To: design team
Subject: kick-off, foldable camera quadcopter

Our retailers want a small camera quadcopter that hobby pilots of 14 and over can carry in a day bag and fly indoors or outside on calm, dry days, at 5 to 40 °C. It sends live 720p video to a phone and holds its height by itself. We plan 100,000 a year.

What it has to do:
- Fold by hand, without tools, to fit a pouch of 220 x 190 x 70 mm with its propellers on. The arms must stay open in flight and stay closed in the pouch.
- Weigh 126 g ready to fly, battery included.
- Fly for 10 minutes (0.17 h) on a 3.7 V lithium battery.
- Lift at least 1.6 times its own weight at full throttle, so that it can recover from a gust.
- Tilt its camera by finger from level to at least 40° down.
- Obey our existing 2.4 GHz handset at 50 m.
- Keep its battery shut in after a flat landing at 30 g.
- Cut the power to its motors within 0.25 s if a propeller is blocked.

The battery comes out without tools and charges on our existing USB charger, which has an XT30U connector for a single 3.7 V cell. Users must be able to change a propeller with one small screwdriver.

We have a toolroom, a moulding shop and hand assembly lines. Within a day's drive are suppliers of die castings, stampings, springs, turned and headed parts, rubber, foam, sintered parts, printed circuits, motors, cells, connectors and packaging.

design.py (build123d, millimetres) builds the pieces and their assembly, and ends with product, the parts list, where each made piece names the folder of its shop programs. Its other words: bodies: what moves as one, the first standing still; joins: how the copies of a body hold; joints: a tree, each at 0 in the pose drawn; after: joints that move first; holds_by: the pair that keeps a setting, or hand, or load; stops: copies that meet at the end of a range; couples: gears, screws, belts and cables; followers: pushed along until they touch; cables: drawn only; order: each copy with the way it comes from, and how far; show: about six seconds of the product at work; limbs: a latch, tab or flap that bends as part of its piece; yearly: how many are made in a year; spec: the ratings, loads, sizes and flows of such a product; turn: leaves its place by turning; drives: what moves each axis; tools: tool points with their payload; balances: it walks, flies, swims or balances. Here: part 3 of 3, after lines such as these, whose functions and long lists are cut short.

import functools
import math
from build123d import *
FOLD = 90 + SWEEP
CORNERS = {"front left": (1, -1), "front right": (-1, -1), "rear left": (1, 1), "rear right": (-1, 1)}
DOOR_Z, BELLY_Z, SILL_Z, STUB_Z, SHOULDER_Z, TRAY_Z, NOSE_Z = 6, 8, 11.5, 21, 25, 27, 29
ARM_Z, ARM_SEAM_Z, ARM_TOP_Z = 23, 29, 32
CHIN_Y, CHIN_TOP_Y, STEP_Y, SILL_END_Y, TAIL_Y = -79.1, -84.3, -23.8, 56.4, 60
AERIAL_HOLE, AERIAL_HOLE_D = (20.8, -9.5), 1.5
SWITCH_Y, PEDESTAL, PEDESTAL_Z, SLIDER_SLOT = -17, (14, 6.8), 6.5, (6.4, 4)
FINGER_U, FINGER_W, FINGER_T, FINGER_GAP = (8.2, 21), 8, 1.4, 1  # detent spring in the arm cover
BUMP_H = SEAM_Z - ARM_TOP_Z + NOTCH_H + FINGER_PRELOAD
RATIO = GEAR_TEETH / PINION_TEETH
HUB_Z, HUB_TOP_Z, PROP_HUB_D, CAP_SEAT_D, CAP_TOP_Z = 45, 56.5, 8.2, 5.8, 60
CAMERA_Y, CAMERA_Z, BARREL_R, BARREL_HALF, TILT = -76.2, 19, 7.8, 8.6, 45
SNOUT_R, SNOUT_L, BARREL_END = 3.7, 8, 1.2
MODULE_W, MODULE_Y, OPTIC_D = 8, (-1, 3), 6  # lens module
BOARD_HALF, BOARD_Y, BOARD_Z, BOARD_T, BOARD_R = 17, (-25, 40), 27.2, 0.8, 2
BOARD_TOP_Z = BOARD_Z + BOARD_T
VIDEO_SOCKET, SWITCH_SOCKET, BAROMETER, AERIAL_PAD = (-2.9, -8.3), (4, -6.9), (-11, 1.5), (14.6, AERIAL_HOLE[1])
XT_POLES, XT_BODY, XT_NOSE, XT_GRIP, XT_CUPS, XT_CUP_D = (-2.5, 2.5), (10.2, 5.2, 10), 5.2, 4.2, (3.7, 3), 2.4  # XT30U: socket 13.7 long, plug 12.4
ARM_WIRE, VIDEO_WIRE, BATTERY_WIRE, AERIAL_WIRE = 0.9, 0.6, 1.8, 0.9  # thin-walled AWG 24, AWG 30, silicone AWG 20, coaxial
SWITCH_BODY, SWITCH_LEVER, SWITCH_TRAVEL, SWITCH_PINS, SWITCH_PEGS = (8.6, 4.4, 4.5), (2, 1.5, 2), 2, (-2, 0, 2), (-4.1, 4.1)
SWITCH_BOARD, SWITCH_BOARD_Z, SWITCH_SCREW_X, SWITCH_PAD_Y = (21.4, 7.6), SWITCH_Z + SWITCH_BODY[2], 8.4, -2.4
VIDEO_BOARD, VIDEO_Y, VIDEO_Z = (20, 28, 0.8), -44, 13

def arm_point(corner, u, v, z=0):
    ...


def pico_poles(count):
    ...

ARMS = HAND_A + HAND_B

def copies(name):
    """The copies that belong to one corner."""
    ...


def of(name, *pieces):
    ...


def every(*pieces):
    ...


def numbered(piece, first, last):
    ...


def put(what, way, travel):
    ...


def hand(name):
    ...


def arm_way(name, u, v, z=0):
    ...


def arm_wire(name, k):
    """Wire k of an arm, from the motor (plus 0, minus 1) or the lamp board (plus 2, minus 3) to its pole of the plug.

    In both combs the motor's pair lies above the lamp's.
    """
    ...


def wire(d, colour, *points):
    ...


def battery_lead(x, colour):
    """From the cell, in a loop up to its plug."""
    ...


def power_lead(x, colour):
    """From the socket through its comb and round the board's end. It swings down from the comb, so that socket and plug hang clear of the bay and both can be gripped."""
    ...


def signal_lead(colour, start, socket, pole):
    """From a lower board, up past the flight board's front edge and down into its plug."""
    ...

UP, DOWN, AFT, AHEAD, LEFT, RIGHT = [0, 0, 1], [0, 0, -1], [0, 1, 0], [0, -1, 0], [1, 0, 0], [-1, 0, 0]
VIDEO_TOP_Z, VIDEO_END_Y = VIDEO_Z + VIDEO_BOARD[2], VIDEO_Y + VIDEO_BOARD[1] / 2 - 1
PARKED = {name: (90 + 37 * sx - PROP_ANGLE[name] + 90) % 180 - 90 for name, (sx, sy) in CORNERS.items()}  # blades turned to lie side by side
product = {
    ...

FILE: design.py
    "stops": [
        *[{"joint": f"fold {n}", "at": at, "between": [*of(n, "Lower arm"), "Lower shell-1"]} for n in ARMS for at in (0, FOLD)],
        {"joint": "tilt", "at": 0, "between": ["Camera half-1", "Lower shell-1"]},
        {"joint": "tilt", "at": TILT, "between": ["Camera half-1", "Upper shell-1"]},
        *[{"joint": "power", "at": at, "between": ["Switch lever-1", "Switch-1"]} for at in (0, SWITCH_TRAVEL)],
    ],
    "couples": [{"follows": f"motor {n}", "drive": f"rotor {n}", "ratio": -RATIO, "between": of(n, "Pinion", "Main gear")} for n in ARMS],
    "limbs": [{"name": f"detent {n}", "of": copies(n)["Arm cover"], "at": arm_point(CORNERS[n], FINGER_U[1], 0, ARM_TOP_Z - FINGER_T / 2), "axis": arm_way(n, 0, -hand(n)), "range": [0, 4.6],
               "box": [[FINGER_U[0] - 0.3, -FINGER_W / 2 - 0.3, ARM_TOP_Z - FINGER_T - 0.3], [FINGER_U[1], FINGER_W / 2 + 0.3, ARM_TOP_Z + BUMP_H + 0.3]]} for n in ARMS],
    "followers": [{"joint": f"detent {n}", "between": [f"detent {n}", "Upper shell-1"], "toward": -1} for n in ARMS],
    # 0.77 mN m/A x 5.73 x 0.9: at 3.7 V, 7 mN m and 5800 rpm for 2 A, which lifts 65 g; 15 mN m at the board's limit of 4 A, in starting.
    # Each rotor is driven one way only, and coasts down.
    "drives": [{"joint": f"rotor {n}", "by": of(n, "Motor", "Motor shaft"), "rated": 0.007, "peak": 0.015, "speed": 5800 * 6, "brake": False} for n in ARMS],
    "tools": [{"on": "Lens module-1", "at": [0, CAMERA_Y - SNOUT_L, CAMERA_Z], "payload_kg": 0}],
    "balances": True,
    # Cell, 3.7 V, 4 A hovering, 8.5 A at full throttle, 16 A for a tenth of a second: AWG 20 leads and the XT30U to the main MOSFET Q5. Its own board cuts off at 20 A and 2.8 V.
    # Switched rail, 3.7 V: Q5 feeds motors, lamps and video, and enables the logic's regulator. The slide switch pulls its gate down, through two wires and the two-pole plug.
    # Switched off, the gauge's divider drains this rail, and a resistor in the serial line keeps the processor from feeding it back through the video board.
    # Arms, 3.7 V: a slow 3 A fuse each (F1 to F4) feeds poles 2 and 3 of the arm's plug; it opens on a chafed wire or a shorted MOSFET.
    # Motors, 1.2 A each hovering, 2 A at full throttle: low-side MOSFETs Q1 to Q4 with flyback diodes, on pole 1; AWG 24 wires.
    # Each MOSFET has a 20 milliohm shunt: the processor holds a motor to 4 A (blocked, it would take 7), and stops all four if one stays there for 0.2 s.
    # Lamps, 4 x 12 mA: Q6, on pole 4. Video board, 0.33 A behind the 1 A fuse F5, and its serial line: the small four-pole plug. Lens module: its flex cable.
    # Logic, 3.0 V, 40 mA: processor, radio, inertial chip and barometer, all on the flight board.
    # Stop: by radio command, or by the slider, which cuts the motors' supply. There are no brakes or encoders.
    "cables": [
        *[arm_wire(n, k) for n in ARMS for k in range(4)],
        *[lead(x, colour) for lead in (battery_lead, power_lead) for x, colour in zip(XT_POLES, ("black", "red"))],
        *[signal_lead(colour, (VIDEO_SOCKET[0] + p, VIDEO_END_Y, VIDEO_TOP_Z), VIDEO_SOCKET, p) for p, colour in zip(pico_poles(4), ("red", "black", "yellow", "white"))],
        *[signal_lead(colour, (x, SWITCH_Y + SWITCH_PAD_Y, SWITCH_BOARD_Z + BOARD_T), SWITCH_SOCKET, p) for x, p, colour in zip(SWITCH_PINS, pico_poles(2), ("black", "yellow"))],
        # the lens module's flat flex cable, 6 wide, carries both poles and the video lines
        {"d": 0.2, "finish": "black plastic", "through": [["camera", [0, CAMERA_Y + MODULE_Y[1], CAMERA_Z], AFT], ["camera", [0, CAMERA_Y + BARREL_R, CAMERA_Z], AFT], ["frame", [0, CAMERA_Y + 12, CAMERA_Z + 9], AFT],
                                                          ["frame", [0, CAMERA_Y + 15, CAMERA_Z], DOWN], ["frame", [0, VIDEO_Y - VIDEO_BOARD[1] / 2 + 0.2, VIDEO_TOP_Z + 0.6], AFT]]},
        # the aerials of the radio and of the video board end free
        wire(AERIAL_WIRE, "white", ((*AERIAL_PAD, BOARD_TOP_Z), UP), (((AERIAL_PAD[0] + AERIAL_HOLE[0]) / 2, AERIAL_HOLE[1], BOARD_TOP_Z + 3.3), LEFT), ((*AERIAL_HOLE, BOARD_TOP_Z), DOWN),
             ((*AERIAL_HOLE, TRAY_Z), DOWN), ((20, AERIAL_HOLE[1] + 3.2, TRAY_Z - 3.1), AFT), ((19.8, 6, TRAY_Z - 2.8), AFT)),
        wire(AERIAL_WIRE, "grey", ((7.8, VIDEO_Y - 6, VIDEO_TOP_Z + 1.3), UP), ((14, -58, TRAY_Z + 2), (0.6, -0.7, 0.4)), ((23, -78, TRAY_Z + 2.4), AHEAD)),
    ],
    "order": [
        *[{"group": f"motor {n}", "steps": [{"put": of(n, "Motor", "Motor shaft")}, put(of(n, "Pinion"), UP, 6)]} for n in ARMS],
        *[{"group": f"drive {n}", "steps": [
            {"put": of(n, "Carrier")}, put(of(n, "Upper bush"), UP, 5), put(of(n, "Lower bush"), DOWN, 8), put(of(n, "Rotor shaft"), DOWN, 25), put(of(n, "Main gear"), UP, 14),
            put([f"@motor {n}"], DOWN, 20)]} for n in ARMS],
        # an arm's wires are pressed into its comb, and their plug is passed up through the cover's pivot opening, before the cover goes on
        *[{"group": f"arm {n}", "steps": [
            {"put": of(n, "Lower arm")}, put(of(n, "Lens"), UP, 18), put(of(n, "Lamp board"), UP, 10), put([f"@drive {n}"], UP, 26), put(of(n, "Arm cover"), UP, 28),
            put(of(n, "Arm screw", "Pod screw 1", "Pod screw 2"), DOWN, 14), put(of(n, "Foot"), DOWN, 4)]} for n in ARMS],
        {"group": "camera", "steps": [{"put": ["Camera half-1"]}, put(["Lens module-1"], RIGHT, 10), put(["Camera half-2"], RIGHT, 10), put(["O-ring-1"], LEFT, 5), put(["O-ring-2"], RIGHT, 5)]},
        {"group": "board", "steps": [{"put": ["Flight board-1"]}, put([*numbered("Socket", 1, 4), "Video socket-1", "Switch socket-1"], UP, 6), put(["Barometer pad-1"], UP, 5)]},
        {"group": "switch", "steps": [{"put": ["Switch board-1"]}, put(["Switch-1", "Switch lever-1"], DOWN, 6)]},
        {"group": "power", "steps": [{"put": ["Power socket-1"]}, put(["Power plug-1"], AHEAD, 8)]},
        {"put": ["Lower shell-1"]},
        put(["Slider-1"], UP, 30), put(["@switch"], UP, 30), put(["Video board-1"], UP, 25), put(numbered("Board screw", 5, 8), UP, 25), put(["@camera"], UP, 25),
        put(["@board"], UP, 20), put(numbered("Board screw", 1, 4), UP, 12),
        *[put([f"@arm {n}"], UP, 35) for n in ARMS],  # and their wires are pressed into the stubs' combs
        *[put([f"Plug-{k}"], [0, CORNERS[n][1], 0], 6) for k, n in enumerate(ARMS, 1)], put(["Video plug-1", "Switch plug-1"], UP, 8),
        put(["Upper shell-1"], UP, 35), put(numbered("Shell screw", 1, 8), DOWN, 30), put(numbered("Pivot screw", 1, 4), DOWN, 30),
        put(every("Propeller"), UP, 10), put(every("Hub cap"), UP, 6), put(every("Propeller screw"), UP, 16),
        put(["Battery pad-1"], DOWN, 20), put(["@power"], DOWN, 25), put(["Battery-1", "Battery end-1"], DOWN, 20),
        {"put": ["Battery door-1"], "turn": {"at": [0, STEP_Y - 0.1, BELLY_Z], "axis": LEFT, "angle": -20}, "path": [[0, 2, -0.7], [0, 0, -10]]},
    ],
    "show": [
        {"move": {f"rotor {n}": hand(n) * PARKED[n] for n in ARMS}, "seconds": 0.4},
        {"move": {**{f"fold {n}": FOLD for n in ARMS}, **{f"rotor {n}": hand(n) * PARKED[n] - FOLD for n in ARMS}}, "seconds": 1.3},
        {"move": {**{f"fold {n}": 0 for n in ARMS}, **{f"rotor {n}": hand(n) * PARKED[n] for n in ARMS}}, "seconds": 1.3},
        {"move": {"power": SWITCH_TRAVEL, "tilt": 30}, "seconds": 0.6},
        {"light": True, "seconds": 0.3},
        {"move": {f"rotor {n}": 1800 for n in ARMS}, "seconds": 2.5, "steady": True},
    ],
    "spec": {"grams": 126, "size": [None, None, CAP_TOP_Z], "volts": 3.7, "run_hours": 0.17},
}
